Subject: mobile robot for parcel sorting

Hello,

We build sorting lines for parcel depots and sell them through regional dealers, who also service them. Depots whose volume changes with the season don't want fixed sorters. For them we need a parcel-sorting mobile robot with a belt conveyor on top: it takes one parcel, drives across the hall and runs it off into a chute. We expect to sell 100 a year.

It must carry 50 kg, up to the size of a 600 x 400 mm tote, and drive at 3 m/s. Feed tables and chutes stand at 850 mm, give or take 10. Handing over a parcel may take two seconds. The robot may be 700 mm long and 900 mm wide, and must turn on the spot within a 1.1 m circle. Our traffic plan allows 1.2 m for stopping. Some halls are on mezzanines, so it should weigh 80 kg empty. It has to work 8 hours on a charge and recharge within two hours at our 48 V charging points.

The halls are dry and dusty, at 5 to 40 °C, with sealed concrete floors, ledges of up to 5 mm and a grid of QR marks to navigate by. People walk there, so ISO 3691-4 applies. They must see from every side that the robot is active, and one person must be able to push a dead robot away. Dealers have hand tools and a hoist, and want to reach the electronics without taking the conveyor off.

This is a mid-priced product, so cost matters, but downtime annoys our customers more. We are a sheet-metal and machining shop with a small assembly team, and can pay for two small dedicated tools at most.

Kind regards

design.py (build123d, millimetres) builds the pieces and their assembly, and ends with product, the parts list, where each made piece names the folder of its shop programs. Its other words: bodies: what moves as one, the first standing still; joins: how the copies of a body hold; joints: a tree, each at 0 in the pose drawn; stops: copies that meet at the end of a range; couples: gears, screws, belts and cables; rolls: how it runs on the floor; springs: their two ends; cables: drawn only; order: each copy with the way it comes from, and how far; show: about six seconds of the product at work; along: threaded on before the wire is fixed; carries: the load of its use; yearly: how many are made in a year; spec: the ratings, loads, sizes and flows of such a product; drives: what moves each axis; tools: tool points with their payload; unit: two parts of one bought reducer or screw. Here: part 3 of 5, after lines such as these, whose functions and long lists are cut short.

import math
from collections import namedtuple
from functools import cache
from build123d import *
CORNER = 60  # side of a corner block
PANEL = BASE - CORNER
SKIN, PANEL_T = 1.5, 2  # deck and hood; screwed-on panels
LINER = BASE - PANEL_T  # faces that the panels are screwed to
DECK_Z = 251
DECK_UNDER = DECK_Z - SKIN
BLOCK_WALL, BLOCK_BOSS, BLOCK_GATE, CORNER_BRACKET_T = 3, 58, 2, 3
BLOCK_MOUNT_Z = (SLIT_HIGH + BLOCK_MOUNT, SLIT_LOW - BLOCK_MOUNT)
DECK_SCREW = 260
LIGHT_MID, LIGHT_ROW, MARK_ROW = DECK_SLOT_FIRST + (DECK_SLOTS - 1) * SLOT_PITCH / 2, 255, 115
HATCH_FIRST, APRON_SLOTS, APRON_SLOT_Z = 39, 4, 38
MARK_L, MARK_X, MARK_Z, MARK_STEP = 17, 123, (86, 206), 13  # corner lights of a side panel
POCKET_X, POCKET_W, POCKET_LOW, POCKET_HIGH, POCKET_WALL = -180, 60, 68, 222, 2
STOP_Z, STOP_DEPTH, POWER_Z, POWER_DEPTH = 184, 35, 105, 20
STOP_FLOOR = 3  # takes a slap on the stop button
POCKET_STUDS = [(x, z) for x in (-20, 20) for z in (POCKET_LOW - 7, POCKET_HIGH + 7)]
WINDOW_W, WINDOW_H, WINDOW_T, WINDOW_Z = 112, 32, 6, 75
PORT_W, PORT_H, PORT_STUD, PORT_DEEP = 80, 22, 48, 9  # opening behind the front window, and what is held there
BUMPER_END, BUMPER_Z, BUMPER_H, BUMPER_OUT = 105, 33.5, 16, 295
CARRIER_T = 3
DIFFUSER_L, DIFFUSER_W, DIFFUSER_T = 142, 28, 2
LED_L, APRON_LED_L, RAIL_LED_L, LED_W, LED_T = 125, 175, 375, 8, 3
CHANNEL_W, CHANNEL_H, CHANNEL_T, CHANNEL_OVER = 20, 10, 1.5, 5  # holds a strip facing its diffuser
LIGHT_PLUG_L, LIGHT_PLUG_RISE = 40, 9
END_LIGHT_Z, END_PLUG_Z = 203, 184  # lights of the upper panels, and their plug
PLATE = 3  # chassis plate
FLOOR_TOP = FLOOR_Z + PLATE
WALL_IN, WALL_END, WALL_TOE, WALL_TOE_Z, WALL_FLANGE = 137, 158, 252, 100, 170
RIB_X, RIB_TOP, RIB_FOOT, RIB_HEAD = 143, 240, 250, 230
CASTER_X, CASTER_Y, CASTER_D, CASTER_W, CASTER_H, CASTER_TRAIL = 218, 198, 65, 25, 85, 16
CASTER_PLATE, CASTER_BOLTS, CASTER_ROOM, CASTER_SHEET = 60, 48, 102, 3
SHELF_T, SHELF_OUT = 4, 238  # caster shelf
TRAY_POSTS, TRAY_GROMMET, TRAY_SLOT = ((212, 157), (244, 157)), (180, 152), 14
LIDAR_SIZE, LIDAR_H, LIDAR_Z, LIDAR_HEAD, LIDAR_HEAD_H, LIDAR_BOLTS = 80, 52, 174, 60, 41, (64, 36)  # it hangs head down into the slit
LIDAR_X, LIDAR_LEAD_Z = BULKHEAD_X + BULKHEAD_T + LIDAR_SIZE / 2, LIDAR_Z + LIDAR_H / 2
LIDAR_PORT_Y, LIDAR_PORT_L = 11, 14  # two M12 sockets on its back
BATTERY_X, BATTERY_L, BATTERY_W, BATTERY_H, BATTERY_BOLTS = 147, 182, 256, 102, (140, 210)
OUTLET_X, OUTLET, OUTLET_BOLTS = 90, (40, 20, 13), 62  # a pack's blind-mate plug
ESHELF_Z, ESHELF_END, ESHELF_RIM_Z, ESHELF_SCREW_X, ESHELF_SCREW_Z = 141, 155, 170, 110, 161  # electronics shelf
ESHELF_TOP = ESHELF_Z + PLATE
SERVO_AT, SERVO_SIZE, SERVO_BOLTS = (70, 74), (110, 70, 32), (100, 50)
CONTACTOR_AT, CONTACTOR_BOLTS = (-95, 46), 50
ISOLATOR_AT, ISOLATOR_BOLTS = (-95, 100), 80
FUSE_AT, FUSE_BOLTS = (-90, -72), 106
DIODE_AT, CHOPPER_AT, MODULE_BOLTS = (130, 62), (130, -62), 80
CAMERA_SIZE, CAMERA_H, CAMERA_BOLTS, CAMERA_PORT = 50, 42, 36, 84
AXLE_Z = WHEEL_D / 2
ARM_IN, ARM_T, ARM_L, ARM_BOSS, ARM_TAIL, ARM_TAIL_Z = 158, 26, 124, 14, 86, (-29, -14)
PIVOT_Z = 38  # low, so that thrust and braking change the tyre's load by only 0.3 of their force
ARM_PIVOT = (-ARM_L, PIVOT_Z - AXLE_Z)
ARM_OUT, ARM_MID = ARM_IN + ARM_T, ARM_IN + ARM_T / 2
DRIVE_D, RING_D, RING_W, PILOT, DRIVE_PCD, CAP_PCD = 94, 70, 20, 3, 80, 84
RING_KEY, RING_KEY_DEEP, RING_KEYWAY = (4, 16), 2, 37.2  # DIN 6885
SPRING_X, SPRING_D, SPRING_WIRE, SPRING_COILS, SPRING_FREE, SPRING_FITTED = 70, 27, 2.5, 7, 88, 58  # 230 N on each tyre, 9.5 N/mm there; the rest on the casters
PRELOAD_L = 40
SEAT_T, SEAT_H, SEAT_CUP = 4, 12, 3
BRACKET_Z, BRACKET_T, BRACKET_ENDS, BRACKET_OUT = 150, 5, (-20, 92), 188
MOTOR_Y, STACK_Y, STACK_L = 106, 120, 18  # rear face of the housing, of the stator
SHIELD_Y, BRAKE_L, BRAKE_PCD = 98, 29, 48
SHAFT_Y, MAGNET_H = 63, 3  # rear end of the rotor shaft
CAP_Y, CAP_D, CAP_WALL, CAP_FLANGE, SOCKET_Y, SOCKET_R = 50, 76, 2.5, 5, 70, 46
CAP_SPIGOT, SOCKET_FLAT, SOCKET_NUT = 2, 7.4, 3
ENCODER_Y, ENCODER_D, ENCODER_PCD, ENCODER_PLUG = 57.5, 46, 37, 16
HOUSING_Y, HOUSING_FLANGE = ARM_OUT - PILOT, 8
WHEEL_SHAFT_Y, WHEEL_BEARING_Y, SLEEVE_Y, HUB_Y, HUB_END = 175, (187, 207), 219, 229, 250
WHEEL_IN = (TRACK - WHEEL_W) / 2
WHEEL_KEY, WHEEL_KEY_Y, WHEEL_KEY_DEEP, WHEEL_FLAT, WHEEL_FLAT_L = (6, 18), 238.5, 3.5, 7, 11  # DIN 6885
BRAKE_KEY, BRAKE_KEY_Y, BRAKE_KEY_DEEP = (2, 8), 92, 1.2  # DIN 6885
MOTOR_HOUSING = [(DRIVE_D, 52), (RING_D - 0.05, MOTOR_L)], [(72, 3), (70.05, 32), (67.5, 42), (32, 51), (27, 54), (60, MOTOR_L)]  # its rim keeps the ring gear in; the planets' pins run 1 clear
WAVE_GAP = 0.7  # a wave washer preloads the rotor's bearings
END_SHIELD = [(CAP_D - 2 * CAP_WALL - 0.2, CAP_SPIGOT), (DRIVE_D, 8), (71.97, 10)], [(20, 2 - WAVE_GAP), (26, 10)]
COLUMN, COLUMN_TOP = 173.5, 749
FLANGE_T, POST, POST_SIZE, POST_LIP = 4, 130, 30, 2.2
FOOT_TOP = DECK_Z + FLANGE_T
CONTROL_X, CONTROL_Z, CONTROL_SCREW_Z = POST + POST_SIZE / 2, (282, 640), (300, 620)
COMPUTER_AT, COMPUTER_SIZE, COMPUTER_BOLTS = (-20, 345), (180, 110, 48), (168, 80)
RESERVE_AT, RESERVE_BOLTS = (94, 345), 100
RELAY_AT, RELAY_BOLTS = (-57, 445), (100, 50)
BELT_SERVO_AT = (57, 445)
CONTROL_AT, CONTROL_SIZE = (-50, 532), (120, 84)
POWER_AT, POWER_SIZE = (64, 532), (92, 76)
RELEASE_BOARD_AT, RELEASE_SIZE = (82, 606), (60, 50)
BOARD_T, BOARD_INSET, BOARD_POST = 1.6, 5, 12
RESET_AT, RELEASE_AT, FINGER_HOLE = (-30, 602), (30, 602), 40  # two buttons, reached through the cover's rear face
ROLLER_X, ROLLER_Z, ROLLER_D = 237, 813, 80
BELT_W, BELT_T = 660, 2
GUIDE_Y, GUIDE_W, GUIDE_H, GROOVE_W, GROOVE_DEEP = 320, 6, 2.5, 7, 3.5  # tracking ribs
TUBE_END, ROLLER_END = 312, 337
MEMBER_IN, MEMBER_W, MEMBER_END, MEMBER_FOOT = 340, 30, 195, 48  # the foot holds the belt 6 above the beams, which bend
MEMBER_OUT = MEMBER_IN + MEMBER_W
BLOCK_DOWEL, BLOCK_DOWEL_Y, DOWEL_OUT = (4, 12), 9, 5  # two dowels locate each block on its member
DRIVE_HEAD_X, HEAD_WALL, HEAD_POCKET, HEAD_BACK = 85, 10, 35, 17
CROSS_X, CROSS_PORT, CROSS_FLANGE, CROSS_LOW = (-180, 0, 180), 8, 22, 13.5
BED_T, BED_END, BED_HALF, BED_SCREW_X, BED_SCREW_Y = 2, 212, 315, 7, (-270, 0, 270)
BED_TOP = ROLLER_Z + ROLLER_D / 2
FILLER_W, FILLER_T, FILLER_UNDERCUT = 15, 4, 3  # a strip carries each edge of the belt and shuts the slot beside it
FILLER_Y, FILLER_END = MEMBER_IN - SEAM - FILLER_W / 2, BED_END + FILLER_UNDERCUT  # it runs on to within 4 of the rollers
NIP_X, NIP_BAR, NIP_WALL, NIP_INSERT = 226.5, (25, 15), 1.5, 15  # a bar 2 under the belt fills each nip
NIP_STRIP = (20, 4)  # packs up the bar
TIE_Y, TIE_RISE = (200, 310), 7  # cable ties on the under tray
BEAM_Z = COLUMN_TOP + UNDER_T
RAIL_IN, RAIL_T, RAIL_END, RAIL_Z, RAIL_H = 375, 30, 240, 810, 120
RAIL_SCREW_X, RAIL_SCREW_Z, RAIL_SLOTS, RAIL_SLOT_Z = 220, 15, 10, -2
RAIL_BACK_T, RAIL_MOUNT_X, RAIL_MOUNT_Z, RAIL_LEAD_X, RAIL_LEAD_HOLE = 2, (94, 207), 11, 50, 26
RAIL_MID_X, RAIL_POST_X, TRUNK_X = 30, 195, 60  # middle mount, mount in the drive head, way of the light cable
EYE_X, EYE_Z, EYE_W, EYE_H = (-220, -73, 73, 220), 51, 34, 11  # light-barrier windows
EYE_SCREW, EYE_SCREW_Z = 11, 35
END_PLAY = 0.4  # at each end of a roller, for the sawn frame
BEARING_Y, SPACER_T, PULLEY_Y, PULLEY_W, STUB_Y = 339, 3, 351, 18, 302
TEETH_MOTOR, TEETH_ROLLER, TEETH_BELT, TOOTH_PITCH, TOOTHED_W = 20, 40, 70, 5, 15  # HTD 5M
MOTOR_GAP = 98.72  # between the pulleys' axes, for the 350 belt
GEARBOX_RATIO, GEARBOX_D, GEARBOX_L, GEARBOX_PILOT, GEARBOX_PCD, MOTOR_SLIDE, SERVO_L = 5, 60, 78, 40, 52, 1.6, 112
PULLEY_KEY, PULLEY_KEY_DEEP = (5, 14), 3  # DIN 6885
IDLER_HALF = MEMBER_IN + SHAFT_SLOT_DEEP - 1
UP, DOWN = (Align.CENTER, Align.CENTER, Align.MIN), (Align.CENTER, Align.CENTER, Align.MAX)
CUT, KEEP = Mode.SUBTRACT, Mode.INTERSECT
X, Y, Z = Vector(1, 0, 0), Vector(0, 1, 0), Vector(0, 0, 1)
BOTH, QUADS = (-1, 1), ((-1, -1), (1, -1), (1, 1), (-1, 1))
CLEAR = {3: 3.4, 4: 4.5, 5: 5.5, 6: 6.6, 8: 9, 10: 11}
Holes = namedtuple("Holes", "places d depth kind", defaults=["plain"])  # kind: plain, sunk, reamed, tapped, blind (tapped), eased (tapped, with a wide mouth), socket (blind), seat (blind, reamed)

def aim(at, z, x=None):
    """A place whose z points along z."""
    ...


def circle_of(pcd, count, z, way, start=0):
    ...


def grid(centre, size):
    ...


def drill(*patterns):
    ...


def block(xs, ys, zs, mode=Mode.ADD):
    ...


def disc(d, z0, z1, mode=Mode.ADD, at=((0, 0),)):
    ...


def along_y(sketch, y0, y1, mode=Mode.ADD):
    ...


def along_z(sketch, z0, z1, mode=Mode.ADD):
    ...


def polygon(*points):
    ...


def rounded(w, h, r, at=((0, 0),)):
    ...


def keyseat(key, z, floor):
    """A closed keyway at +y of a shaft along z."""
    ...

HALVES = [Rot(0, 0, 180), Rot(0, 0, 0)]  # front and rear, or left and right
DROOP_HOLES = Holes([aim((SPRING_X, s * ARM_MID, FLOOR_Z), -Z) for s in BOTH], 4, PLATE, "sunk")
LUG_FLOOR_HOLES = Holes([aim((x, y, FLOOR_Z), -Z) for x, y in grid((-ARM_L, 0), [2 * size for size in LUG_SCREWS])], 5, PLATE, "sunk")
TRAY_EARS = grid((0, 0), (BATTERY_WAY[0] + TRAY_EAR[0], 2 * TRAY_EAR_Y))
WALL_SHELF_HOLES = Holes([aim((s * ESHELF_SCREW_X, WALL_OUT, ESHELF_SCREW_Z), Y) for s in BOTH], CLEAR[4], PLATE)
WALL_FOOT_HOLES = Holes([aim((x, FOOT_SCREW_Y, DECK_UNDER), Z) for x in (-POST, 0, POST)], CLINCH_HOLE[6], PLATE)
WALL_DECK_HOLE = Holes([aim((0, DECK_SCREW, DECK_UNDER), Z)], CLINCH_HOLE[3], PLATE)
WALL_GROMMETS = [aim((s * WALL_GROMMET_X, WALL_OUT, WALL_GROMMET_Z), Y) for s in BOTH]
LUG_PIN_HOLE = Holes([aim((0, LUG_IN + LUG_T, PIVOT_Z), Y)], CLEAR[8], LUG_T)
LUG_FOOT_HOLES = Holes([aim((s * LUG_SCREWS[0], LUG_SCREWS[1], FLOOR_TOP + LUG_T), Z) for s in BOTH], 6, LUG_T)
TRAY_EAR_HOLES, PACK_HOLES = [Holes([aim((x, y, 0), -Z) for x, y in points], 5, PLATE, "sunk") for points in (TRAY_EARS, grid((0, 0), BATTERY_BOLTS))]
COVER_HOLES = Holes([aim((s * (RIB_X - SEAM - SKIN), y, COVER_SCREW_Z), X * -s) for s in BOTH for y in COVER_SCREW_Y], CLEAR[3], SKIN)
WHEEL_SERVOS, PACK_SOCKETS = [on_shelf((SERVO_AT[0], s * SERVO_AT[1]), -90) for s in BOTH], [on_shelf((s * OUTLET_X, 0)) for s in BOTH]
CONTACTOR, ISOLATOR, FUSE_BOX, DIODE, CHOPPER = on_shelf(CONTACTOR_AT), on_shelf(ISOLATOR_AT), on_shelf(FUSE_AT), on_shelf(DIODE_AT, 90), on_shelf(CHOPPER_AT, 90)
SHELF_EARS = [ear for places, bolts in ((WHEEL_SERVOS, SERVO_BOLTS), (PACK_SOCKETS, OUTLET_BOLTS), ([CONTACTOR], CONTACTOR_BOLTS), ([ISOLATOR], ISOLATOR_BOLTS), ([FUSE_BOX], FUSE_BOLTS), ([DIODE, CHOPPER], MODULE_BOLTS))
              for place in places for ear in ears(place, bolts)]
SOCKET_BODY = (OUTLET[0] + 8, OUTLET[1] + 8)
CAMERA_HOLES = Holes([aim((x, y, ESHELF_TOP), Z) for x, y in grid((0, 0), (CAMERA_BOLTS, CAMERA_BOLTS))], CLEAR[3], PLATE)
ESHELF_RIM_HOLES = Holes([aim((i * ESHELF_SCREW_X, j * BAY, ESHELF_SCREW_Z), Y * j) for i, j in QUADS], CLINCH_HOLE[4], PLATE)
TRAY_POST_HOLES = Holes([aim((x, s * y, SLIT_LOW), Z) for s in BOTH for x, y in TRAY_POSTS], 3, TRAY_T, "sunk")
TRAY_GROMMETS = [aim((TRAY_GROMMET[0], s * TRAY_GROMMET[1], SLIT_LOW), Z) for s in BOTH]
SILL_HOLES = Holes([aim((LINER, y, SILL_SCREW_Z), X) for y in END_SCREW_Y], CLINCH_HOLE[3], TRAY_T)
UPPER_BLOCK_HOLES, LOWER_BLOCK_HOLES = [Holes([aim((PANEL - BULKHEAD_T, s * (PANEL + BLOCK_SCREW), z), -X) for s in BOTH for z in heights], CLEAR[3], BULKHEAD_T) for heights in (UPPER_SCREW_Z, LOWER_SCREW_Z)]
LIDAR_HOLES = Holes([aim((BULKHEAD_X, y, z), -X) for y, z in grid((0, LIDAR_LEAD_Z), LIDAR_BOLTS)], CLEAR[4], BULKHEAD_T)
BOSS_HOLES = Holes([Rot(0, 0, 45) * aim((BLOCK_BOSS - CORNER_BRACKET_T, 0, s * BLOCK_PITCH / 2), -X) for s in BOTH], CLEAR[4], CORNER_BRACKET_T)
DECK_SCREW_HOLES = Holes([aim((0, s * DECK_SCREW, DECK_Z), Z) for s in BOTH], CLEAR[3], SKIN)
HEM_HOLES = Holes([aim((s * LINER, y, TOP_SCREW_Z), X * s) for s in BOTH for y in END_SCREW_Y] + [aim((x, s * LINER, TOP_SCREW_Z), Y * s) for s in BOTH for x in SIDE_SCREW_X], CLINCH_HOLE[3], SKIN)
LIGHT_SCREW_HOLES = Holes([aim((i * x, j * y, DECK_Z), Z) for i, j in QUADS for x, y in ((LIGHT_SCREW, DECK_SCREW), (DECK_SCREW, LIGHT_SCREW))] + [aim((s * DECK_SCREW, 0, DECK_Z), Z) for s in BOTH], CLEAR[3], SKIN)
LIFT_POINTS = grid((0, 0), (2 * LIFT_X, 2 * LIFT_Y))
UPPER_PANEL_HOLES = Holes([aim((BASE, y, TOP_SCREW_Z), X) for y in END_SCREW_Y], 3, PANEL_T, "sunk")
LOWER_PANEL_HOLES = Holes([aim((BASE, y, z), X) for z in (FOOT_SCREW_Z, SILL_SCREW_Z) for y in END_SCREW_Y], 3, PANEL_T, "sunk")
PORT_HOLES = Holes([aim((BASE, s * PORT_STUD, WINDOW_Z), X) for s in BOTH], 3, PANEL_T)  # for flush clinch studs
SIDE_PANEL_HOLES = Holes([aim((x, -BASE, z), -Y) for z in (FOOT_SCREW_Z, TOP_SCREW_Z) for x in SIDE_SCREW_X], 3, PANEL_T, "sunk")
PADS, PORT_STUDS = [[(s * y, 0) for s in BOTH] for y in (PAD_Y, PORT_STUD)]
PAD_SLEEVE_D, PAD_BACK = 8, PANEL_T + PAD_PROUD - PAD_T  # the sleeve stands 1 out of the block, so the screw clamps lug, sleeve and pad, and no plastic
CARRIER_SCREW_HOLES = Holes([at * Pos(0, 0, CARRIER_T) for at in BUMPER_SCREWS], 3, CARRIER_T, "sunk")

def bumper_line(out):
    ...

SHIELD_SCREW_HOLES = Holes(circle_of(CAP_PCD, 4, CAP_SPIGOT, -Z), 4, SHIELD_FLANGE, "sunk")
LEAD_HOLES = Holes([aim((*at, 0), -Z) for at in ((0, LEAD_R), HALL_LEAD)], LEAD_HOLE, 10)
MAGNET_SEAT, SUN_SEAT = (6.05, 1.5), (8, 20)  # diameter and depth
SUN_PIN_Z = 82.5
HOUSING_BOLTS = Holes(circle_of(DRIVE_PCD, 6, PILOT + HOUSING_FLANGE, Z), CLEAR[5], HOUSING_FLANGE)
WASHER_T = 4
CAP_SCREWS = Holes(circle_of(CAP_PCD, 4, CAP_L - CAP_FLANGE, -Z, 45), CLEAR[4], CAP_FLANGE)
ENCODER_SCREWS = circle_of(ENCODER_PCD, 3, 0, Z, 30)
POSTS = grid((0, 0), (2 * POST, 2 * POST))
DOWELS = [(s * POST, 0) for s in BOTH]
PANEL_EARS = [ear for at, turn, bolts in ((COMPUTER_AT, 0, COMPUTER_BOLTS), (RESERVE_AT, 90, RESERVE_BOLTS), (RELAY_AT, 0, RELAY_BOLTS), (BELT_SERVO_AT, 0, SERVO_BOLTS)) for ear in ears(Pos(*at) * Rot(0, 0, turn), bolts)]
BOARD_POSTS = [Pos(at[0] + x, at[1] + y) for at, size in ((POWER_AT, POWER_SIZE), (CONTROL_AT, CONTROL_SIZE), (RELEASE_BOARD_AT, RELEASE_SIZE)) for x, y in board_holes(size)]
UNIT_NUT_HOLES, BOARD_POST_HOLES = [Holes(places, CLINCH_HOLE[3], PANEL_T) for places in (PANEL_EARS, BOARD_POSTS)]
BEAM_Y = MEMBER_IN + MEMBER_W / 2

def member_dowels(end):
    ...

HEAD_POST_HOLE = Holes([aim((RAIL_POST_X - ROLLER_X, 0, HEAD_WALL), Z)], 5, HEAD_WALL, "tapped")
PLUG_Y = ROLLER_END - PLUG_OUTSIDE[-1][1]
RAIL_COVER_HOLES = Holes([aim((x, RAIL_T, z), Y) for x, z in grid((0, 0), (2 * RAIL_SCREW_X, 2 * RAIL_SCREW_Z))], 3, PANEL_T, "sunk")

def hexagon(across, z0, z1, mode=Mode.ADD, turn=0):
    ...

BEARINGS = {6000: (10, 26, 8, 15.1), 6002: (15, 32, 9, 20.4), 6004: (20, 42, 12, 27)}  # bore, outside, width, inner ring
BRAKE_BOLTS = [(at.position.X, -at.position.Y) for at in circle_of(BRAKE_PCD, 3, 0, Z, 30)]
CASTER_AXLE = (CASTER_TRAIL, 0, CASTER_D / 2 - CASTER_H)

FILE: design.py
def make_caster_wheel():
    with BuildPart() as wheel:
        with Locations(aim(CASTER_AXLE, Y)):
            Cylinder(CASTER_D / 2, CASTER_W)
            fillet(wheel.edges().filter_by(GeomType.CIRCLE), 4)
            Cylinder(8, CASTER_W + 3.6)
            Cylinder(3.1, 2 * CASTER_W, mode=CUT)
    return wheel.part


# The belt's gearbox and servo: z = 0 is the gearbox's face, the shaft points to +z.
GEARBOX_THREADS = circle_of(GEARBOX_PCD, 4, 0, Z)
GEARBOX_SHOULDER = PULLEY_Y - MEMBER_IN
SERVO_FLANGE_SCREWS = circle_of(70, 4, -GEARBOX_L - 8, -Z, 45)


def make_gearbox_case():
    with BuildPart() as case:
        disc(GEARBOX_D, -48, 0)
        along_z(rounded(GEARBOX_D, GEARBOX_D, 5), -GEARBOX_L, -48)
        disc(GEARBOX_PILOT, 0, 3)
        disc(17.2, -20, 3, CUT)
        disc(46, -GEARBOX_L, -20, CUT)
        disc(50, -GEARBOX_L, 3.5 - GEARBOX_L, CUT)
        drill(Holes(GEARBOX_THREADS, 5, 12), Holes([Pos(0, 0, 8) * at for at in SERVO_FLANGE_SCREWS], 5, 14))
    return case.part


def make_gearbox_output():
    with BuildPart() as output:
        disc(45, -44, -20.2)  # planet carrier
        disc(17, -21, GEARBOX_SHOULDER)
        disc(14, 0, GEARBOX_SHOULDER + PULLEY_W - 0.5)
        disc(10.4, -44, -30, CUT)
        disc(5, GEARBOX_SHOULDER + 6, GEARBOX_SHOULDER + PULLEY_W, CUT)
        keyseat(PULLEY_KEY, GEARBOX_SHOULDER + PULLEY_W / 2, 7 - PULLEY_KEY_DEEP)
    return output.part


def make_gearbox_input():
    with BuildPart() as sun:  # clamp hub and sun
        disc(30, 8 - GEARBOX_L, -44.2)
        disc(10, -45, -30.2)
        disc(14, -GEARBOX_L, 30 - GEARBOX_L, CUT)
    return sun.part


def make_servo_case():
    back = -GEARBOX_L - SERVO_L
    with BuildPart() as case:
        along_z(rounded(GEARBOX_D, GEARBOX_D, 5), back, -GEARBOX_L)
        with Locations(*[Pos(0, 0, -SERVO_L / 2) * at for at in SERVO_FLANGE_SCREWS]):
            Cylinder(9, SERVO_L, mode=CUT)  # corners cleared for the flange screws
        disc(50, -GEARBOX_L, 3 - GEARBOX_L)
        block((-GEARBOX_D / 2 - 8, -GEARBOX_D / 2), (-9, 9), (back + 8, back + 32))  # cable outlet
        disc(14.2, -GEARBOX_L - 10, 3 - GEARBOX_L, CUT)
        disc(30.4, back + 24, -GEARBOX_L - 10, CUT)
        drill(Holes(SERVO_FLANGE_SCREWS, CLEAR[5], 8))
    return case.part


def make_servo_rotor():
    with BuildPart() as rotor:
        disc(30, 24.2 - GEARBOX_L - SERVO_L, -GEARBOX_L - 10.2)
        disc(14, -GEARBOX_L - 11, 30 - GEARBOX_L)
    return rotor.part


PULLEY_R = [teeth * TOOTH_PITCH / (2 * math.pi) for teeth in (TEETH_MOTOR, TEETH_ROLLER)]
BELT_SLOPE = math.asin((PULLEY_R[0] - PULLEY_R[1]) / MOTOR_GAP)
BELT_RUN = MOTOR_GAP * math.cos(BELT_SLOPE)
BELT_WRAP = PULLEY_R[1] * (math.pi - 2 * BELT_SLOPE)
PITCH_LINE = 0.572  # HTD 5M: land inside the pitch line

def belt_point(s, h):
    """The point s along the toothed belt, clockwise from the top of the motor's pulley, and h outside its pitch line."""
    (r1, r2), a = PULLEY_R, BELT_SLOPE
    if s < BELT_RUN:
        return (r1 + h) * math.sin(a) + s * math.cos(a), (r1 + h) * math.cos(a) - s * math.sin(a)
    if (s := s - BELT_RUN) < BELT_WRAP:
        return MOTOR_GAP + (r2 + h) * math.sin(a + s / r2), (r2 + h) * math.cos(a + s / r2)
    if (s := s - BELT_WRAP) < BELT_RUN:
        return MOTOR_GAP + (r2 + h) * math.sin(a) - s * math.cos(a), -(r2 + h) * math.cos(a) - s * math.sin(a)
    return (r1 + h) * math.sin(a - (s - BELT_RUN) / r1), -(r1 + h) * math.cos(a - (s - BELT_RUN) / r1)


def make_toothed_belt():
    tooth = [(-1.5, 0), (-1.1, 1.3), (-0.5, 1.9), (0.5, 1.9), (1.1, 1.3), (1.5, 0)]
    top = [belt_point(s, 1.17) for s in (0, BELT_RUN)]
    with BuildPart() as belt:
        with BuildSketch() as loop:
            with BuildLine():
                Line(*top)
                ThreePointArc(top[1], (MOTOR_GAP + PULLEY_R[1] + 1.17, 0), (top[1][0], -top[1][1]))
                Line(*[(x, -y) for x, y in reversed(top)])
                ThreePointArc((top[0][0], -top[0][1]), (-PULLEY_R[0] - 1.17, 0), top[0])
            make_face()
            add(polygon(*[belt_point((k + 0.5) * TOOTH_PITCH + u, -PITCH_LINE - depth) for k in range(TEETH_BELT) for u, depth in tooth]), mode=CUT)
        extrude(amount=TOOTHED_W / 2, both=True)
    return belt.part


def make_pulley(which):
    """0: on the gearbox, with flanges; 1: on the roller."""
    teeth, bore, radius = (TEETH_MOTOR, TEETH_ROLLER)[which], (14, 15)[which], PULLEY_R[which] - PITCH_LINE
    x, y = belt_point((-0.5 + TEETH_BELT if which == 0 else 0.5 + BELT_RUN // TOOTH_PITCH + 4) * TOOTH_PITCH, 0)
    with BuildPart() as pulley:
        with BuildSketch() as wheel:
            Circle(radius)
            with PolarLocations(radius, teeth, math.degrees(math.atan2(y, x - which * MOTOR_GAP))):
                SlotOverall(4.4, 3.2, mode=CUT)
        extrude(amount=PULLEY_W)
        if which == 0:
            disc(36, 0, 1)
            disc(36, PULLEY_W - 1, PULLEY_W)
        disc(bore, 0, PULLEY_W, CUT)
        block((-PULLEY_KEY[0] / 2, PULLEY_KEY[0] / 2), (0, bore / 2 + 2.3), (0, PULLEY_W), CUT)
    return pulley.part


def belt_band(outer, inner):
    with BuildSketch() as band:
        SlotCenterToCenter(2 * ROLLER_X, outer)
        SlotCenterToCenter(2 * ROLLER_X, inner, mode=CUT)
    return band.sketch


def make_conveyor_belt():
    with BuildPart() as belt:
        along_y(belt_band(ROLLER_D + 2 * BELT_T, ROLLER_D), -BELT_W / 2, BELT_W / 2)
        for s in BOTH:
            along_y(belt_band(ROLLER_D, ROLLER_D - 2 * GUIDE_H), s * GUIDE_Y - GUIDE_W / 2, s * GUIDE_Y + GUIDE_W / 2)
    return belt.part


# ---------------------------------------------------------------- bought electrics
def make_bumper_strip():
    back, nose = LINER + CARRIER_T, BUMPER_OUT - BUMPER_H / 2
    with BuildPart() as strip:
        with BuildLine(Plane.XY.offset(BUMPER_Z)):
            FilletPolyline(*bumper_line(back), radius=CORNER + CARRIER_T)
        with BuildSketch(Plane.YZ.offset(BUMPER_END)):
            with Locations((-nose, BUMPER_Z)):
                Circle(BUMPER_H / 2)
                Rectangle(nose - back, BUMPER_H, align=(Align.MIN, Align.CENTER))
        sweep()
    return strip.part


def make_battery():
    with BuildPart() as pack:
        Box(BATTERY_L, BATTERY_W, BATTERY_H, align=UP)
        fillet(pack.edges(), 3)
        along_z(rounded(*OUTLET[:2], 3, [(OUTLET_X - BATTERY_X, 0)]), BATTERY_H, BATTERY_H + OUTLET[2])
        chamfer(pack.edges().group_by(Axis.Z)[-1], 1.5)
        disc(5, 0, 10, CUT, grid((0, 0), BATTERY_BOLTS))
    return pack.part


EAR = 3  # mounting ears of the bought units


def finned_case(size, bolts, fins):
    """A case on a base plate with four holes; the half at +y is finned."""
    length, width, high = size
    along_z(rounded(length, width, 3), 0, EAR)
    along_z(rounded(bolts[0] - 10, width, 2), 0, high)
    with Locations((0, width / 4 + 1, high)), GridLocations((bolts[0] - 14) / fins, 0, fins, 1):
        Box(5, width / 2, 8, align=DOWN, mode=CUT)
    disc(CLEAR[3], 0, EAR, CUT, grid((0, 0), bolts))


SERVO_PORTS = (-36, -18, 0, 18, 36)  # motor, supply, safety, bus in, bus out
SERVO_PORT_Y, COMPUTER_PORT_Y, PORT_H_PLUG = -22, -35, 8
BRAKE_OUTPUT = (SERVO_PORTS[0], -8)  # beside the motor's port
COMPUTER_PORTS = (-63, -45, -27, -9, 9, 27, 45, 63)


def make_servo_drive():
    with BuildPart() as drive:
        finned_case(SERVO_SIZE, SERVO_BOLTS, 9)
        along_z(rounded(16, 11, 1, [(x, SERVO_PORT_Y) for x in SERVO_PORTS] + [BRAKE_OUTPUT]), SERVO_SIZE[2], SERVO_SIZE[2] + PORT_H_PLUG)
    return drive.part


def make_computer():
    with BuildPart() as computer:
        finned_case(COMPUTER_SIZE, COMPUTER_BOLTS, 15)
        along_z(rounded(13, 10, 1, [(x, COMPUTER_PORT_Y) for x in COMPUTER_PORTS]), COMPUTER_SIZE[2], COMPUTER_SIZE[2] + PORT_H_PLUG)
    return computer.part


def foot_plate(span, width):
    along_z(rounded(span + 9, width, 3), 0, EAR)
    disc(CLEAR[3], 0, EAR, CUT, [(s * span / 2, 0) for s in BOTH])


CONTACTOR_H, RELAY_H, FUSE_H, ISOLATOR_H, MODULE_H, PACK_SOCKET_H, RESERVE_H, STUD_GAP = 44, 48, 30, 30, 30, 18, 46, 10  # to the terminals


def make_contactor():
    with BuildPart() as contactor:
        foot_plate(CONTACTOR_BOLTS, 16)
        disc(40, 0, CONTACTOR_H - 8)
        disc(10, 0, CONTACTOR_H, at=[(0, s * STUD_GAP) for s in BOTH])
        block((10, 17), (-4, 4), (0, CONTACTOR_H))  # socket of coil and mirror contact
    return contactor.part


def terminal_rows(pitch, *rows):
    """Named terminals, row by row."""
    return {name: (pitch[0] * (i - (len(row) - 1) / 2), pitch[1] * (j - (len(rows) - 1) / 2)) for j, row in enumerate(rows) for i, name in enumerate(row)}


RELAY_PORTS = terminal_rows((12.5, 36), ("rear bumper", "front bumper", "right", "contactor", "front scanner", "rear scanner", "stop"), ("reset", "control", "release", "supply", "left", "belt"))
FUSE_PORTS = terminal_rows((24, 24), ("board", "chopper", "belt", "left"), ("in", "out", "bus", "right"), ("front minus", "rear minus", "pad minus", "charge")) | {"precharge": (12, -43)}
FUSE_BODY, FUSE_BODY_Y = (FUSE_BOLTS - 10, 90), -7
ISOLATOR_PORTS, KNOB_Y = {"out": (-22, -18), "front": (0, -18), "rear": (22, -18)}, 9
MODULE_PORTS, MODULE_PORT_Y, PACK_STUDS = (-24, 0, 24), 10, (-12, 12)


def make_safety_relay():
    with BuildPart() as relay:
        along_z(rounded(RELAY_BOLTS[0] + 9, RELAY_BOLTS[1] + 18, 3), 0, EAR)
        disc(CLEAR[3], 0, EAR, CUT, grid((0, 0), RELAY_BOLTS))
        along_z(rounded(RELAY_BOLTS[0] - 10, RELAY_BOLTS[1] + 18, 1), 0, RELAY_H - 6)
        along_z(rounded(11, 16, 1, RELAY_PORTS.values()), 0, RELAY_H)
    return relay.part


def make_fuse_holder():
    with BuildPart() as holder:
        foot_plate(FUSE_BOLTS, 20)
        along_z(rounded(*FUSE_BODY, 3, [(0, FUSE_BODY_Y)]), 0, FUSE_H - 8)
        along_z(rounded(16, 16, 2, FUSE_PORTS.values()), 0, FUSE_H)
    return holder.part


def make_isolator():
    with BuildPart() as isolator:
        foot_plate(ISOLATOR_BOLTS, 20)
        along_z(rounded(ISOLATOR_BOLTS - 10, 52, 4), 0, ISOLATOR_H - 8)
        disc(12, 0, ISOLATOR_H, at=ISOLATOR_PORTS.values())
        disc(12.2, 6, ISOLATOR_H, CUT, [(0, KNOB_Y)])
        disc(20.2, 6, 12.2, CUT, [(0, KNOB_Y)])
    return isolator.part


def make_isolator_knob():
    with BuildPart() as knob:
        disc(12, 6.2, ISOLATOR_H)
        disc(20, 6.2, 12)  # contact rotor
        disc(32, ISOLATOR_H - 7.8, ISOLATOR_H - 2)
        along_z(rounded(30, 9, 3), ISOLATOR_H - 2, ISOLATOR_H + 14)
    return knob.part


def power_module(ports):
    """A finned case with terminals along its inner side."""
    with BuildPart() as module:
        foot_plate(MODULE_BOLTS, 20)
        along_z(rounded(MODULE_BOLTS - 10, 40, 2), 0, MODULE_H - 4)
        with Locations((0, -12, MODULE_H - 4)), GridLocations(8, 0, 8, 1):
            Box(4, 16, 12, align=DOWN, mode=CUT)
        along_z(rounded(12, 12, 2, [(x, MODULE_PORT_Y) for x in ports]), 0, MODULE_H)
    return module.part


def make_battery_socket():
    mouth, floor = FLOOR_TOP + BATTERY_H + 2 - ESHELF_TOP, FLOOR_TOP + BATTERY_H + OUTLET[2] + 0.5 - ESHELF_TOP
    with BuildPart() as socket:  # it hangs through the shelf, and the pack mates as it is lifted in
        foot_plate(OUTLET_BOLTS, SOCKET_BODY[1] + 4)
        along_z(rounded(*SOCKET_BODY, 2), mouth, PACK_SOCKET_H - 8)
        along_z(rounded(OUTLET[0] + 0.6, OUTLET[1] + 0.6, 3), mouth, floor, CUT)
        disc(12, 0, PACK_SOCKET_H, at=[(x, 0) for x in PACK_STUDS])
    return socket.part


def make_reserve_battery():
    with BuildPart() as pack:
        foot_plate(RESERVE_BOLTS, 20)
        along_z(rounded(RESERVE_BOLTS - 10, 36, 4), 0, RESERVE_H)
    return pack.part


def make_floor_camera():
    with BuildPart() as camera:  # it hangs from z = 0 and looks down
        along_z(rounded(CAMERA_SIZE, CAMERA_SIZE, 4), 12 - CAMERA_H, 0)
        disc(48, 4 - CAMERA_H, 0)
        disc(30, -CAMERA_H, 10 - CAMERA_H, CUT)  # ring light round the lens
        disc(16, -CAMERA_H, 0)
        disc(10, 0, 8)
        disc(3, -7, 0, CUT, grid((0, 0), (CAMERA_BOLTS, CAMERA_BOLTS)))
    return camera.part


LIDAR_THREADS = [aim((-LIDAR_SIZE / 2, y, z), -X) for y, z in grid((0, LIDAR_H / 2), LIDAR_BOLTS)]


def make_lidar():
    with BuildPart() as lidar:
        along_z(rounded(LIDAR_SIZE, LIDAR_SIZE, 4), 0, LIDAR_H)
        Cone(LIDAR_HEAD / 2 - 4, LIDAR_HEAD / 2, LIDAR_HEAD_H, align=DOWN)  # window
        fillet(lidar.edges().group_by(Axis.Z)[0], 3)
        with Locations(*[aim((-LIDAR_SIZE / 2, s * LIDAR_PORT_Y, LIDAR_H / 2), -X) for s in BOTH]):
            Cylinder(7, LIDAR_PORT_L, align=UP)
        drill(Holes(LIDAR_THREADS, 4, 8))
    return lidar.part


def make_depth_sensor():
    with BuildPart() as sensor:  # it looks along +z
        along_z(rounded(PORT_W + 4, PORT_H + 4, 6), -18, 0)
        along_z(rounded(WINDOW_W - 4, 14, 4), -PORT_DEEP, 0)  # ears
        disc(12, 0, 1, at=[(x, 0) for x in (-26, 0, 26)])
        disc(CLEAR[3], -PORT_DEEP, 0, CUT, PORT_STUDS)
    return sensor.part


LUG_RING, LUG_AXIS, LUG_NECK, LUG_END = 1, 2.8, 8.3, 21.8  # ring terminal M4: thickness, height of the wire, start and end of the sleeve


def make_ring_terminal():
    with BuildPart() as lug:  # the wire leaves along +x
        disc(9.5, 0, LUG_RING)
        block((0, LUG_NECK - 0.2), (-2.38, 2.38), (0, LUG_RING))
        disc(4.3, 0, LUG_RING, CUT)
        with BuildSketch(aim((LUG_NECK - 0.8, 0, LUG_AXIS), X)):
            Circle(LUG_AXIS)
            Circle(LUG_AXIS - LUG_RING, mode=CUT)
        extrude(amount=6.2)
    return lug.part


def make_terminal_sleeve():
    with BuildPart() as sleeve:
        with BuildSketch(aim((LUG_NECK, 0, LUG_AXIS), X)):
            Circle(3.35)
            Circle(LUG_AXIS + 0.03, mode=CUT)
        extrude(amount=LUG_END - LUG_NECK)
    return sleeve.part


def make_light_barrier():
    low = EYE_SCREW_Z - EYE_Z
    with BuildPart() as eye:  # its nose stands in the rail's window
        block((-15, 15), (0, 12), (low - 5, 5))
        block((-7, 7), (-1.5, 0), (-4.5, 4.5))
        drill(Holes([aim((s * EYE_SCREW, 0, low), -Y) for s in BOTH], 3, 7))
    return eye.part


def make_led_strip(length):
    with BuildPart() as strip:  # its adhesive back is z = 0, and it shines toward +z
        Box(length, LED_W, LED_T, align=UP)
    return strip.part


def make_light_plug():
    with BuildPart() as plug:  # plug and socket, mated, in their clip; the leads leave along x
        Box(20, 14, LIGHT_PLUG_RISE - 3, align=UP)
        with Locations(aim((0, 0, LIGHT_PLUG_RISE), X)):
            Cylinder(5.5, LIGHT_PLUG_L)
    return plug.part


def make_antenna():
    with BuildPart() as antenna:
        along_z(rounded(16, 36, 2), 0, 1.5)
    return antenna.part


def make_stop_body():
    with BuildPart() as body:
        disc(29.5, 0, 11)
        fillet(body.edges().group_by(Axis.Z)[-1], 1.2)
        disc(22, -13, 0)
        disc(18.3, 5, 11, CUT)
    return body.part


def make_stop_head():
    with BuildPart() as head:
        disc(40, 29, 39)
        fillet(head.edges().group_by(Axis.Z)[-1], 3)
        with Locations((0, 0, 20)):
            Cone(17, 20, 9, align=UP)
        disc(34, 6, 20)  # skirt, over the body's collar
        disc(30, 6, 20, CUT)
        disc(18, 10.2, 20)
    return head.part


def make_stop_nut():
    with BuildPart() as nut:
        disc(29, -8, -2)
        with PolarLocations(14.5, 12):
            Cylinder(1.45, 20, mode=CUT)
        disc(22, -8, 0, CUT)
    return nut.part


def make_power_switch_nut():
    with BuildPart() as nut:
        hexagon(25, -POCKET_WALL - 3, -POCKET_WALL)
        disc(22.08, -POCKET_WALL - 3, 0, CUT)
    return nut.part


def make_stop_contacts():
    with BuildPart() as contacts:
        along_z(rounded(29.5, 29.5, 2), -19, -13)
        along_z(rounded(9.7, 38, 0.5, [(s * 5, 0) for s in BOTH]), -47, -19)
    return contacts.part


STOP_END, BUTTON_END = -59, -46  # where the plugs' leads leave


def make_stop_plug():
    with BuildPart() as plug:
        along_z(rounded(19, 24, 2), STOP_END, -47)
    return plug.part


def make_button_plug():
    with BuildPart() as plug:
        disc(20, BUTTON_END, -30)
        with Locations((0, 0, -30)), GridLocations(5.5, 0, 3, 1):
            Box(0.5, 2.8, 8, align=DOWN, mode=CUT)
    return plug.part


def make_power_body():
    with BuildPart() as body:
        disc(25, 0, 2.2)
        chamfer(body.edges().group_by(Axis.Z)[-1], 0.8)
        disc(22, -16, 0)
        disc(20, -30, 0)
        disc(19.4, 1.7, 2.2, CUT)  # light ring
        disc(17.2, -3.4, 2.2, CUT)
        with Locations((0, 0, -30)), GridLocations(5.5, 0, 3, 1):
            Box(0.5, 2.8, 7, align=DOWN)
    return body.part


def make_power_button():
    with BuildPart() as button:
        disc(17, -0.3, 2.5)
        fillet(button.edges().group_by(Axis.Z)[-1], 0.25)
    return button.part


# ---------------------------------------------------------------- where the copies stand
HERE = [Location()]
FLIP = Rot(180, 0, 0)
AXLES = [aim((0, 0, AXLE_Z), Y * s, X * -s) for s in BOTH]
TURNS = [Rot(0, 0, angle) for angle in (180, 270, 0, 90)]  # into the four corners
RAILS = [half * Pos(0, RAIL_IN, RAIL_Z) for half in HALVES]
RAIL_ENDS = [Pos(-RAIL_END, 0, 0) * Rot(0, 180, 0), Pos(RAIL_END, 0, 0)]
IDLER_AXES, DRIVE_AXES = [[aim((i * ROLLER_X, 0, ROLLER_Z), Y * s, X * i) for s in BOTH] for i in BOTH]
ROLLER_BLOCKS = [axis * Pos(0, 0, MEMBER_IN) for axis in IDLER_AXES + DRIVE_AXES[1:]]
DRIVE_HEAD = DRIVE_AXES[0] * Pos(0, 0, MEMBER_IN)
GEARBOX = DRIVE_HEAD * Pos(-MOTOR_GAP, 0, 0)
POCKET = Pos(POCKET_X, -LINER, 0)
STOP, POWER = POCKET * aim((0, STOP_DEPTH, STOP_Z), -Y, X), POCKET * aim((0, POWER_DEPTH, POWER_Z), -Y, X)
FRONT_PORT, REAR_PORT = [aim((s * LINER, 0, WINDOW_Z), X * s, Y) for s in BOTH]
CASTER_PLACES = grid((0, 0), (2 * CASTER_X, 2 * CASTER_Y))
CONTROL = aim((CONTROL_X, 0, 0), -X, -Y)
RESET, RELEASE = [CONTROL * aim((*at, -PANEL_T), -Z, X) for at in (RESET_AT, RELEASE_AT)]
SERVO_PLACES = WHEEL_SERVOS + [CONTROL * Pos(*BELT_SERVO_AT)]
RAIL_PADS = [aim((x, s * MEMBER_OUT, ROLLER_Z), Y * s, X) for s, rear in zip(BOTH, RAIL_MOUNT_X) for x in (-RAIL_MOUNT_X[1], s * RAIL_MID_X, rear)]
BOARD_RISE = BOARD_POST - PANEL_T
MEMBERS = [Pos(0, s * BEAM_Y, ROLLER_Z) for s in BOTH]
PACKS = [half * Pos(BATTERY_X, 0, FLOOR_TOP) for half in HALVES]
NIP_Z = BEAM_Z + NIP_STRIP[1] + NIP_BAR[1] / 2
SPRING_Z = AXLE_Z + ARM_TAIL_Z[1] + SEAT_T
SEAT_TOP = SPRING_Z + SPRING_FITTED + SEAT_T
STRIP_BACK = DIFFUSER_T + CHANNEL_H - CHANNEL_T
SIDE_PLUG, DECK_PLUG, RAIL_PLUG = (-80, 222), (-45, -215), (-150, -30)


def within(frames, *places):
    return [frame * place for frame in frames for place in places]


def lying(points, z, turn=Location()):
    return [Pos(x, y, z) * turn for x, y in points]


def station(frames, z, turn=Location()):
    return within(frames, Pos(0, 0, z) * turn)


def behind(holes):
    """Where clinch nuts stand, on the far face of their holes."""
    return station(holes.places, -holes.depth, FLIP)


def key_at(floor):
    """A key in a keyway at +y of its shaft."""
    return aim((0, floor, 0), Y, Z)


ARMS = [aim((0, y, AXLE_Z), -Y, X) for y in (-ARM_IN, ARM_OUT)]
DECK_LIGHTS = within(TURNS, *[aim((s * LIGHT_MID, LIGHT_ROW, DECK_UNDER), -Z, X) for s in BOTH])
MARK_LIGHTS = within(HALVES, *[aim((s * MARK_ROW, LINER, sum(MARK_Z) / 2), -Y, Z) for s in BOTH])
APRON_LIGHTS = within(HALVES, aim((0, LINER, APRON_SLOT_Z), -Y, X))
END_LIGHTS = within(TURNS[::-2], *[aim((s * LIGHT_MID, LINER, END_LIGHT_Z), -Y, X) for s in BOTH])  # front, then rear
RAIL_LIGHTS = within(RAILS, aim((0, RAIL_T - PANEL_T, RAIL_SLOT_Z), -Y, X))
SOCKETS = within(AXLES, aim((0, SOCKET_R, SOCKET_Y), Y, X))
BRAKES = station(AXLES, SHIELD_Y, FLIP)
WHEEL_BEARINGS = within(AXLES, *[Pos(0, 0, y) for y in WHEEL_BEARING_Y])
MOTOR_BEARING_Y, SHIELD_BEARING_Y = MOTOR_Y + MOTOR_HOUSING[1][2][1], SHIELD_Y + END_SHIELD[1][0][1] + WAVE_GAP
IDLER_BEARINGS, DRIVE_BEARINGS = station(IDLER_AXES, ROLLER_END - END_PLAY - BEARINGS[6002][2]), station(DRIVE_AXES, BEARING_Y)
NOOKS = within(TURNS, Pos(PANEL, PANEL, 0))
CORNER_BRACKETS = [nook * Pos(0, 0, z) * Location((0, 0, 0), (1, 1, 0), 180 * (k % 2)) for z in BLOCK_MOUNT_Z for k, nook in enumerate(NOOKS)]
BOSS_SCREWS = within(CORNER_BRACKETS, *BOSS_HOLES.places)
CORNER_SCREWS = within(HALVES, *UPPER_BLOCK_HOLES.places, *LOWER_BLOCK_HOLES.places)
POCKET_STUD_PLACES = within([POCKET], *[aim((x, 0, z), Y) for x, z in POCKET_STUDS])
CAPS = within(RAILS, *RAIL_ENDS)
LUGS = within([Pos(-ARM_L, 0, 0)], *HALVES)
CASTER_BOLT_POINTS = [at for j in BOTH for i in BOTH for at in grid((i * CASTER_X, j * CASTER_Y), (CASTER_BOLTS, CASTER_BOLTS))]
PORT_STUD_PLACES = station(within(HALVES, *PORT_HOLES.places), 0, FLIP)
PAD_LUGS = within([REAR_PORT], *[aim((x, y, -PORT_DEEP), -Z, Y) for x, y in PADS])
HOOD_COVER = HALVES[0] * Pos(0, 0, DECK_Z)
BATTERY_TRAYS = station(PACKS, -PLATE)
BUTTON_PARTS = ("switch", "button", "switch nut", "plug")

AT = {
    "Floor pan": HERE,
    "Side wall": HALVES,
    "Rib": [Pos(i * (RIB_X + PLATE / 2), 0, 0) * half for half in HALVES for i in BOTH],
    "Caster shelf": [Pos(0, 0, CASTER_H + SHELF_T / 2) * turn for turn in (Rot(0, 0, 180), FLIP, Rot(0, 180, 0), Location())],
    "Spring bracket": [Pos(0, 0, BRACKET_Z + BRACKET_T / 2) * turn for turn in (FLIP, Location())],
    "Lifting block": lying(LIFT_POINTS, DECK_UNDER),
    "Pivot pin": [aim((-ARM_L, s * WALL_IN, PIVOT_Z), Y * s) for s in BOTH],
    "Pivot lug": LUGS,
    "Lug nut": within(LUGS, *LUG_FOOT_HOLES.places),
    "Wall nut": within(HALVES, *behind(WALL_DECK_HOLE)),
    "Foot nut": within(HALVES, *behind(WALL_FOOT_HOLES)),
    "Caster nut": lying(CASTER_BOLT_POINTS, CASTER_H + SHELF_T),
    "Tray block": within(PACKS, *lying(TRAY_EARS, 0)),
    "Battery tray": BATTERY_TRAYS,
    "Battery": PACKS,
    "Well cover": HALVES,
    "Wall grommet": within(HALVES, *WALL_GROMMETS),
    "Caster plate": lying(CASTER_PLACES, CASTER_H),
    "Caster fork": lying(CASTER_PLACES, CASTER_H),
    "Caster wheel": lying(CASTER_PLACES, CASTER_H),
    "Bumper carrier": HALVES,
    "Bumper strip": HALVES,
    "Droop buffer": lying([(SPRING_X, s * ARM_MID) for s in BOTH], FLOOR_TOP),
    "Bump buffer": lying([(0, s * ARM_MID) for s in BOTH], BRACKET_Z, FLIP),
    # wheel drives
    "Swing arm": ARMS,
    "Pivot bush": within(ARMS, Pos(*ARM_PIVOT, 0) * FLIP, Pos(*ARM_PIVOT, ARM_T)),
    "Ring key": station(AXLES, ARM_MID, key_at(RING_D / 2 - RING_KEY_DEEP)),
    "Lower spring seat": lying([(SPRING_X, s * ARM_MID) for s in BOTH], SPRING_Z - SEAT_T),
    "Upper spring seat": lying([(SPRING_X, s * ARM_MID) for s in BOTH], SEAT_TOP, FLIP),
    "Wheel spring": lying([(SPRING_X, s * ARM_MID) for s in BOTH], SPRING_Z),
    "Preload bolt": lying([(SPRING_X, s * ARM_MID) for s in BOTH], SEAT_TOP - SEAT_CUP + PRELOAD_L),
    "Preload nut": lying([(SPRING_X, s * ARM_MID) for s in BOTH], BRACKET_Z + BRACKET_T),
    "Motor housing": station(AXLES, MOTOR_Y),
    "Stator": station(AXLES, STACK_Y),
    "Windings": station(AXLES, STACK_Y),
    "Rotor": station(AXLES, STACK_Y),
    "Rotor shaft": station(AXLES, SHAFT_Y),
    "Motor bearing inner": station(AXLES, MOTOR_BEARING_Y),
    "Motor bearing outer": station(AXLES, MOTOR_BEARING_Y),
    "Shield bearing inner": station(AXLES, SHIELD_BEARING_Y),
    "Shield bearing outer": station(AXLES, SHIELD_BEARING_Y),
    "Wave washer": station(AXLES, SHIELD_BEARING_Y - WAVE_GAP),
    "End shield": station(AXLES, SHIELD_Y),
    "Lead bush": within(station(AXLES, SHIELD_Y), *LEAD_HOLES.places),
    "Brake key": station(AXLES, BRAKE_KEY_Y, key_at(4 - BRAKE_KEY_DEEP)),
    "Brake body": BRAKES,
    "Brake plate": BRAKES,
    "Brake disc": BRAKES,
    "Encoder magnet": station(AXLES, SHAFT_Y + MAGNET_SEAT[1] - MAGNET_H),
    "Encoder board": station(AXLES, ENCODER_Y),
    "Drive cap": station(AXLES, CAP_Y),
    "Drive socket": SOCKETS,
    "Socket nut": SOCKETS,
    "Drive connector": station(SOCKETS, SOCKET_NUT),
    "Sun gear": station(AXLES, ARM_IN),
    "Sun pin": within(station(AXLES, SHAFT_Y + SUN_PIN_Z), aim((-9, 0, 0), X)),
    "Ring gear": station(AXLES, ARM_IN + PILOT),
    "Planet carrier": station(AXLES, WHEEL_SHAFT_Y),
    "Bearing housing": station(AXLES, HOUSING_Y),
    "Housing circlip": station(AXLES, WHEEL_BEARING_Y[0] - 1.75),
    "Wheel bearing inner": WHEEL_BEARINGS,
    "Wheel bearing outer": WHEEL_BEARINGS,
    "Wheel shaft": station(AXLES, WHEEL_SHAFT_Y),
    "Seal sleeve": station(AXLES, SLEEVE_Y),
    "Shaft seal": station(AXLES, HUB_Y - 1, FLIP),
    "Wheel key": station(AXLES, WHEEL_KEY_Y, key_at(10 - WHEEL_KEY_DEEP)),
    "Wheel hub": station(AXLES, WHEEL_IN),
    "Tyre": station(AXLES, WHEEL_IN),
    "Wheel washer": station(AXLES, HUB_END),
    # electrics of the base
    "Electronics shelf": HERE,
    "Shelf nut": behind(ESHELF_RIM_HOLES),
    "Servo drive": SERVO_PLACES,
    "Battery socket": PACK_SOCKETS,
    "Isolator": [ISOLATOR],
    "Isolator knob": [ISOLATOR * Pos(0, KNOB_Y, 0)],
    "Main fuse": [FUSE_BOX],
    "Contactor": [CONTACTOR],
    "Charge diode": [DIODE],
    "Brake chopper": [CHOPPER],
    "Floor camera": [Pos(0, 0, ESHELF_Z)],
    # scanner modules and skin
    "Tray standoff": lying([(i * x, j * y) for i, j in QUADS for x, y in TRAY_POSTS], CASTER_H + SHELF_T),
    "Scanner tray": HALVES,
    "Tray nut": within(HALVES, *behind(SILL_HOLES)),
    "Tray grommet": within(HALVES, *TRAY_GROMMETS),
    "Bulkhead": HALVES,
    "Lidar": within(HALVES, Pos(LIDAR_X, 0, LIDAR_Z)),
    "Upper corner": within(NOOKS, Rot(0, 0, 45)),
    "Lower corner": within(NOOKS, Rot(0, 0, 45)),
    "Corner insert": station(BOSS_SCREWS, -CORNER_BRACKET_T),
    "Corner bracket": CORNER_BRACKETS,
    "Deck": HERE,
    "Deck nut": behind(HEM_HOLES),
    "Lifting plug": lying(LIFT_POINTS, DECK_Z),
    "Upper panel": HALVES,
    "Lower panel": HALVES,
    "Button panel": HERE,
    "Side panel": HALVES[:1],
    "Deck diffuser": [light * turn for light, turn in zip(DECK_LIGHTS, 4 * [Pos(0, 0, DIFFUSER_T) * Rot(0, 180, 0), Location()])],
    "Cable clip": within(TURNS[1::2], aim((0, DECK_SCREW, DECK_UNDER), -Z, X)),
    "Light nut": station(behind(LIGHT_SCREW_HOLES), DIFFUSER_T),
    "Diffuser": MARK_LIGHTS + END_LIGHTS,
    "Apron diffuser": APRON_LIGHTS,
    "Light channel": station(DECK_LIGHTS + MARK_LIGHTS + END_LIGHTS, DIFFUSER_T),
    "Apron channel": station(APRON_LIGHTS, DIFFUSER_T),
    "LED strip": station(DECK_LIGHTS + MARK_LIGHTS + END_LIGHTS, STRIP_BACK, FLIP),
    "Apron LED strip": station(APRON_LIGHTS, STRIP_BACK, FLIP),

    "Light plug": [aim((SIDE_PLUG[0], s * LINER, SIDE_PLUG[1]), -Y * s, X) for s in BOTH] + [aim((*DECK_PLUG, DECK_UNDER), -Z, Y)] + within(RAILS, aim((RAIL_PLUG[0], RAIL_T - PANEL_T, RAIL_PLUG[1]), -Y, X)) + within(TURNS[::-2], aim((0, LINER, END_PLUG_Z), -Y, X)),
    "Pocket stud": POCKET_STUD_PLACES,
    "Pocket nut": station(POCKET_STUD_PLACES, 3),
    "Button pocket": [POCKET],
    "Stop body": [STOP],
    "Stop head": [STOP],
    "Stop nut": station([STOP], 2 - STOP_FLOOR),
    "Stop contacts": [STOP],
    "Stop plug": [STOP],
    **{f"{name} {part}": [place] for name, place in (("Power", POWER), ("Reset", RESET), ("Release", RELEASE)) for part in BUTTON_PARTS},
    "Port stud": PORT_STUD_PLACES,
    "Port nut": station(PORT_STUD_PLACES, PANEL_T + PORT_DEEP),
    "Depth sensor": [FRONT_PORT],
    "Front window": station([FRONT_PORT], PANEL_T),
    "Charging block": [REAR_PORT],
    "Charging pad": within([REAR_PORT], *lying(PADS, PAD_BACK)),
    "Pad sleeve": within([REAR_PORT], *lying(PADS, -PORT_DEEP)),
    "Ring terminal": PAD_LUGS,
    "Terminal sleeve": PAD_LUGS,
    # column
    "Column foot": [Pos(0, 0, DECK_Z)],
    "Control panel": [CONTROL],
    "Slot nut": within([CONTROL], *[Pos(s * POST, z, POST_LIP) * Rot(0, 0, 90) for s in BOTH for z in CONTROL_SCREW_Z]),
    "Unit nut": within([CONTROL], *behind(UNIT_NUT_HOLES)),
    "Board standoff": station(within([CONTROL], *BOARD_POSTS), -PANEL_T),
    "Power board": [CONTROL * Pos(*POWER_AT, BOARD_RISE)],
    "Control board": [CONTROL * Pos(*CONTROL_AT, BOARD_RISE)],
    "Release board": [CONTROL * Pos(*RELEASE_BOARD_AT, BOARD_RISE)],
    "Safety relay": [CONTROL * Pos(*RELAY_AT)],
    "Release battery": [CONTROL * Pos(*RESERVE_AT) * Rot(0, 0, 90)],
    "Computer": [CONTROL * Pos(*COMPUTER_AT)],
    "Post": lying(POSTS, FOOT_TOP),
    "Column skin": [Pos(0, 0, DECK_Z)],
    "Column cover": [HOOD_COVER],
    "Column head": [Pos(0, 0, COLUMN_TOP - FLANGE_T)],
    # conveyor
    "Under tray": [Pos(0, 0, COLUMN_TOP)],
    "Column grommet": [Pos(0, 0, BEAM_Z)],
    "Tie mount": lying([(x, s * y) for x, s in ((RAIL_LEAD_X, -1), (-TRUNK_X, -1), (TRUNK_X, 1)) for y in TIE_Y], BEAM_Z),
    "Carrier beam": lying(DOWELS, BEAM_Z),
    "Beam dowel": [Pos(x, y, z) for x, _ in DOWELS for y, z in ((0, COLUMN_TOP - FLANGE_T), (BEAM_Y, BEAM_Z))],
    "Nip strip": lying([(s * NIP_X, 0) for s in BOTH], BEAM_Z),
    "Nip bar": lying([(s * NIP_X, 0) for s in BOTH], NIP_Z),
    "Nip insert": [aim((i * NIP_X, j * RAIL_IN, NIP_Z), Y * j, X) for i in BOTH for j in BOTH],
    "Short member": MEMBERS[:1],
    "Cable bush": [aim((RAIL_LEAD_X, -MEMBER_OUT, ROLLER_Z), -Y)],
    "Long member": MEMBERS[1:],
    "Block dowel": station(within(MEMBERS[:1], *member_dowels(DRIVE_HEAD_X)) + within(MEMBERS[1:], *member_dowels(MEMBER_END)), DOWEL_OUT - BLOCK_DOWEL[1]),
    "Cross member": lying([(x, 0) for x in CROSS_X], ROLLER_Z),
    "Slider bed": [Pos(0, 0, BED_TOP - BED_T)],
    "Filler strip": within(HALVES, Pos(0, FILLER_Y, BED_TOP - FILLER_T)),
    "Idler block": ROLLER_BLOCKS[:2],
    "Bearing block": ROLLER_BLOCKS[2:],
    "Drive head": [DRIVE_HEAD],
    "Roller tube": station([IDLER_AXES[1], DRIVE_AXES[1]], -TUBE_END),
    "Idler plug": station(IDLER_AXES, PLUG_Y),
    "Idler shaft": station(IDLER_AXES[1:], -IDLER_HALF),
    "Idler bearing inner": IDLER_BEARINGS,
    "Idler bearing outer": IDLER_BEARINGS,
    "Spacer ring": station(IDLER_AXES, ROLLER_END - END_PLAY) + station(DRIVE_AXES[:1], PULLEY_Y - SPACER_T),
    "Drive plug": station(DRIVE_AXES, PLUG_Y),
    "Long stub": station(DRIVE_AXES[:1], STUB_Y),
    "Short stub": station(DRIVE_AXES[1:], STUB_Y),
    "Roller bearing inner": DRIVE_BEARINGS,
    "Roller bearing outer": DRIVE_BEARINGS,
    "Gearbox case": [GEARBOX],
    "Gearbox output": [GEARBOX],
    "Gearbox input": [GEARBOX],
    "Belt servo": [GEARBOX],
    "Belt servo rotor": [GEARBOX],
    "Pulley key": [frame * Pos(0, 0, GEARBOX_SHOULDER + PULLEY_W / 2) * key_at(r - PULLEY_KEY_DEEP) for frame, r in ((GEARBOX, 7), (DRIVE_HEAD, 7.5))],
    "Motor pulley": station([GEARBOX], GEARBOX_SHOULDER),
    "Pulley washer": station([GEARBOX], GEARBOX_SHOULDER + PULLEY_W),
    "Roller pulley": station([DRIVE_HEAD], GEARBOX_SHOULDER),
    "Pulley circlip": station([DRIVE_HEAD], GEARBOX_SHOULDER + PULLEY_W),
    "Toothed belt": station([GEARBOX], GEARBOX_SHOULDER + PULLEY_W / 2),
    "Conveyor belt": [Pos(0, 0, ROLLER_Z)],
    "Rail pad": RAIL_PADS,
    "Rail standoff": within([DRIVE_HEAD], *HEAD_POST_HOLE.places),
    "Rail back": RAILS,
    "Rail cap": CAPS,
    "Rail insert": station(within(RAILS, *RAIL_COVER_HOLES.places), -PANEL_T),
    "Light barrier": within(RAILS, *[Pos(x, RAIL_BACK_T, EYE_Z) for x in EYE_X]),
    "Antenna": within(CAPS[1::2], aim((8, 2.5, 0), Y, Z)),
    "Rail cover": RAILS,
    "Rail diffuser": RAIL_LIGHTS,
    "Rail channel": station(RAIL_LIGHTS, DIFFUSER_T),
    "Rail LED strip": station(RAIL_LIGHTS, STRIP_BACK, FLIP),
}

SCREWS = {  # standard, diameter, length, places; those in metal go in with medium thread locker
    "Buffer screw": ("DIN965", 4, 8, DROOP_HOLES.places),
    "Bump screw": ("ISO4762", 4, 10, lying([(0, s * ARM_MID) for s in BOTH], BRACKET_Z + BRACKET_T)),
    "Caster screw": ("ISO7380", 6, 12, lying(CASTER_BOLT_POINTS, CASTER_H - CASTER_SHEET, FLIP)),
    "Bumper screw": ("DIN965", 3, 6, within(HALVES, *CARRIER_SCREW_HOLES.places)),
    "Pivot screw": ("ISO4762", 8, 16, within(LUGS, *LUG_PIN_HOLE.places)),
    "Lug screw": ("DIN965", 5, 16, LUG_FLOOR_HOLES.places),
    "Seat screw": ("ISO4762", 6, 20, station(AT["Lower spring seat"], SEAT_H)),
    "Drive bolt": ("ISO4762", 5, 45, within(AT["Bearing housing"], *HOUSING_BOLTS.places)),
    "Shield screw": ("DIN965", 4, 16, within(AT["End shield"], *SHIELD_SCREW_HOLES.places)),
    "Brake screw": ("ISO4762", 3, 35, within(BRAKES, *lying(BRAKE_BOLTS, BRAKE_L))),
    "Encoder screw": ("TAPPING", 2.9, 6.5, within(station(AT["Encoder board"], BOARD_T), *ENCODER_SCREWS)),
    "Cap screw": ("ISO4762", 4, 10, within(AT["Drive cap"], *CAP_SCREWS.places)),
    "Wheel screw": ("ISO4762", 8, 20, station(AXLES, HUB_END + WASHER_T)),
    "Battery screw": ("DIN965", 5, 10, within(BATTERY_TRAYS, *TRAY_EAR_HOLES.places)),
    "Pack screw": ("DIN965", 5, 10, within(BATTERY_TRAYS, *PACK_HOLES.places)),
    "Shelf screw": ("ISO7380", 4, 10, within(HALVES, *WALL_SHELF_HOLES.places)),
    "Unit screw": ("ISO4762", 3, 6, station(SHELF_EARS, EAR)),
    "Board screw": ("ISO4762", 3, 6, station(AT["Board standoff"], BOARD_POST + BOARD_T)),
    "Camera screw": ("ISO4762", 3, 8, CAMERA_HOLES.places),
    "Well screw": ("ISO7380", 3, 6, within(HALVES, *COVER_HOLES.places)),
    "Lidar screw": ("ISO7380", 4, 8, within(HALVES, *LIDAR_HOLES.places)),
    "Boss screw": ("ISO7380", 4, 8, BOSS_SCREWS),
    "Corner screw": ("ISO7380", 3, 6, CORNER_SCREWS),
    "Tray screw": ("DIN965", 3, 6, within(HALVES, *TRAY_POST_HOLES.places)),
    "Deck screw": ("ISO7380", 3, 8, DECK_SCREW_HOLES.places),
    "Light screw": ("ISO7380", 3, 8, LIGHT_SCREW_HOLES.places),
    "End panel screw": ("DIN965", 3, 6, within(HALVES, *UPPER_PANEL_HOLES.places, *LOWER_PANEL_HOLES.places)),
    "Side panel screw": ("DIN965", 3, 6, within(HALVES[::-1], *SIDE_PANEL_HOLES.places)),
    "Pad screw": ("ISO4762", 4, 16, station(PAD_LUGS, LUG_RING)),
    "Post screw": ("ISO4762", 8, 20, lying(POSTS, DECK_Z, FLIP)),
    "Column unit screw": ("ISO4762", 3, 8, station(within([CONTROL], *PANEL_EARS), EAR)),
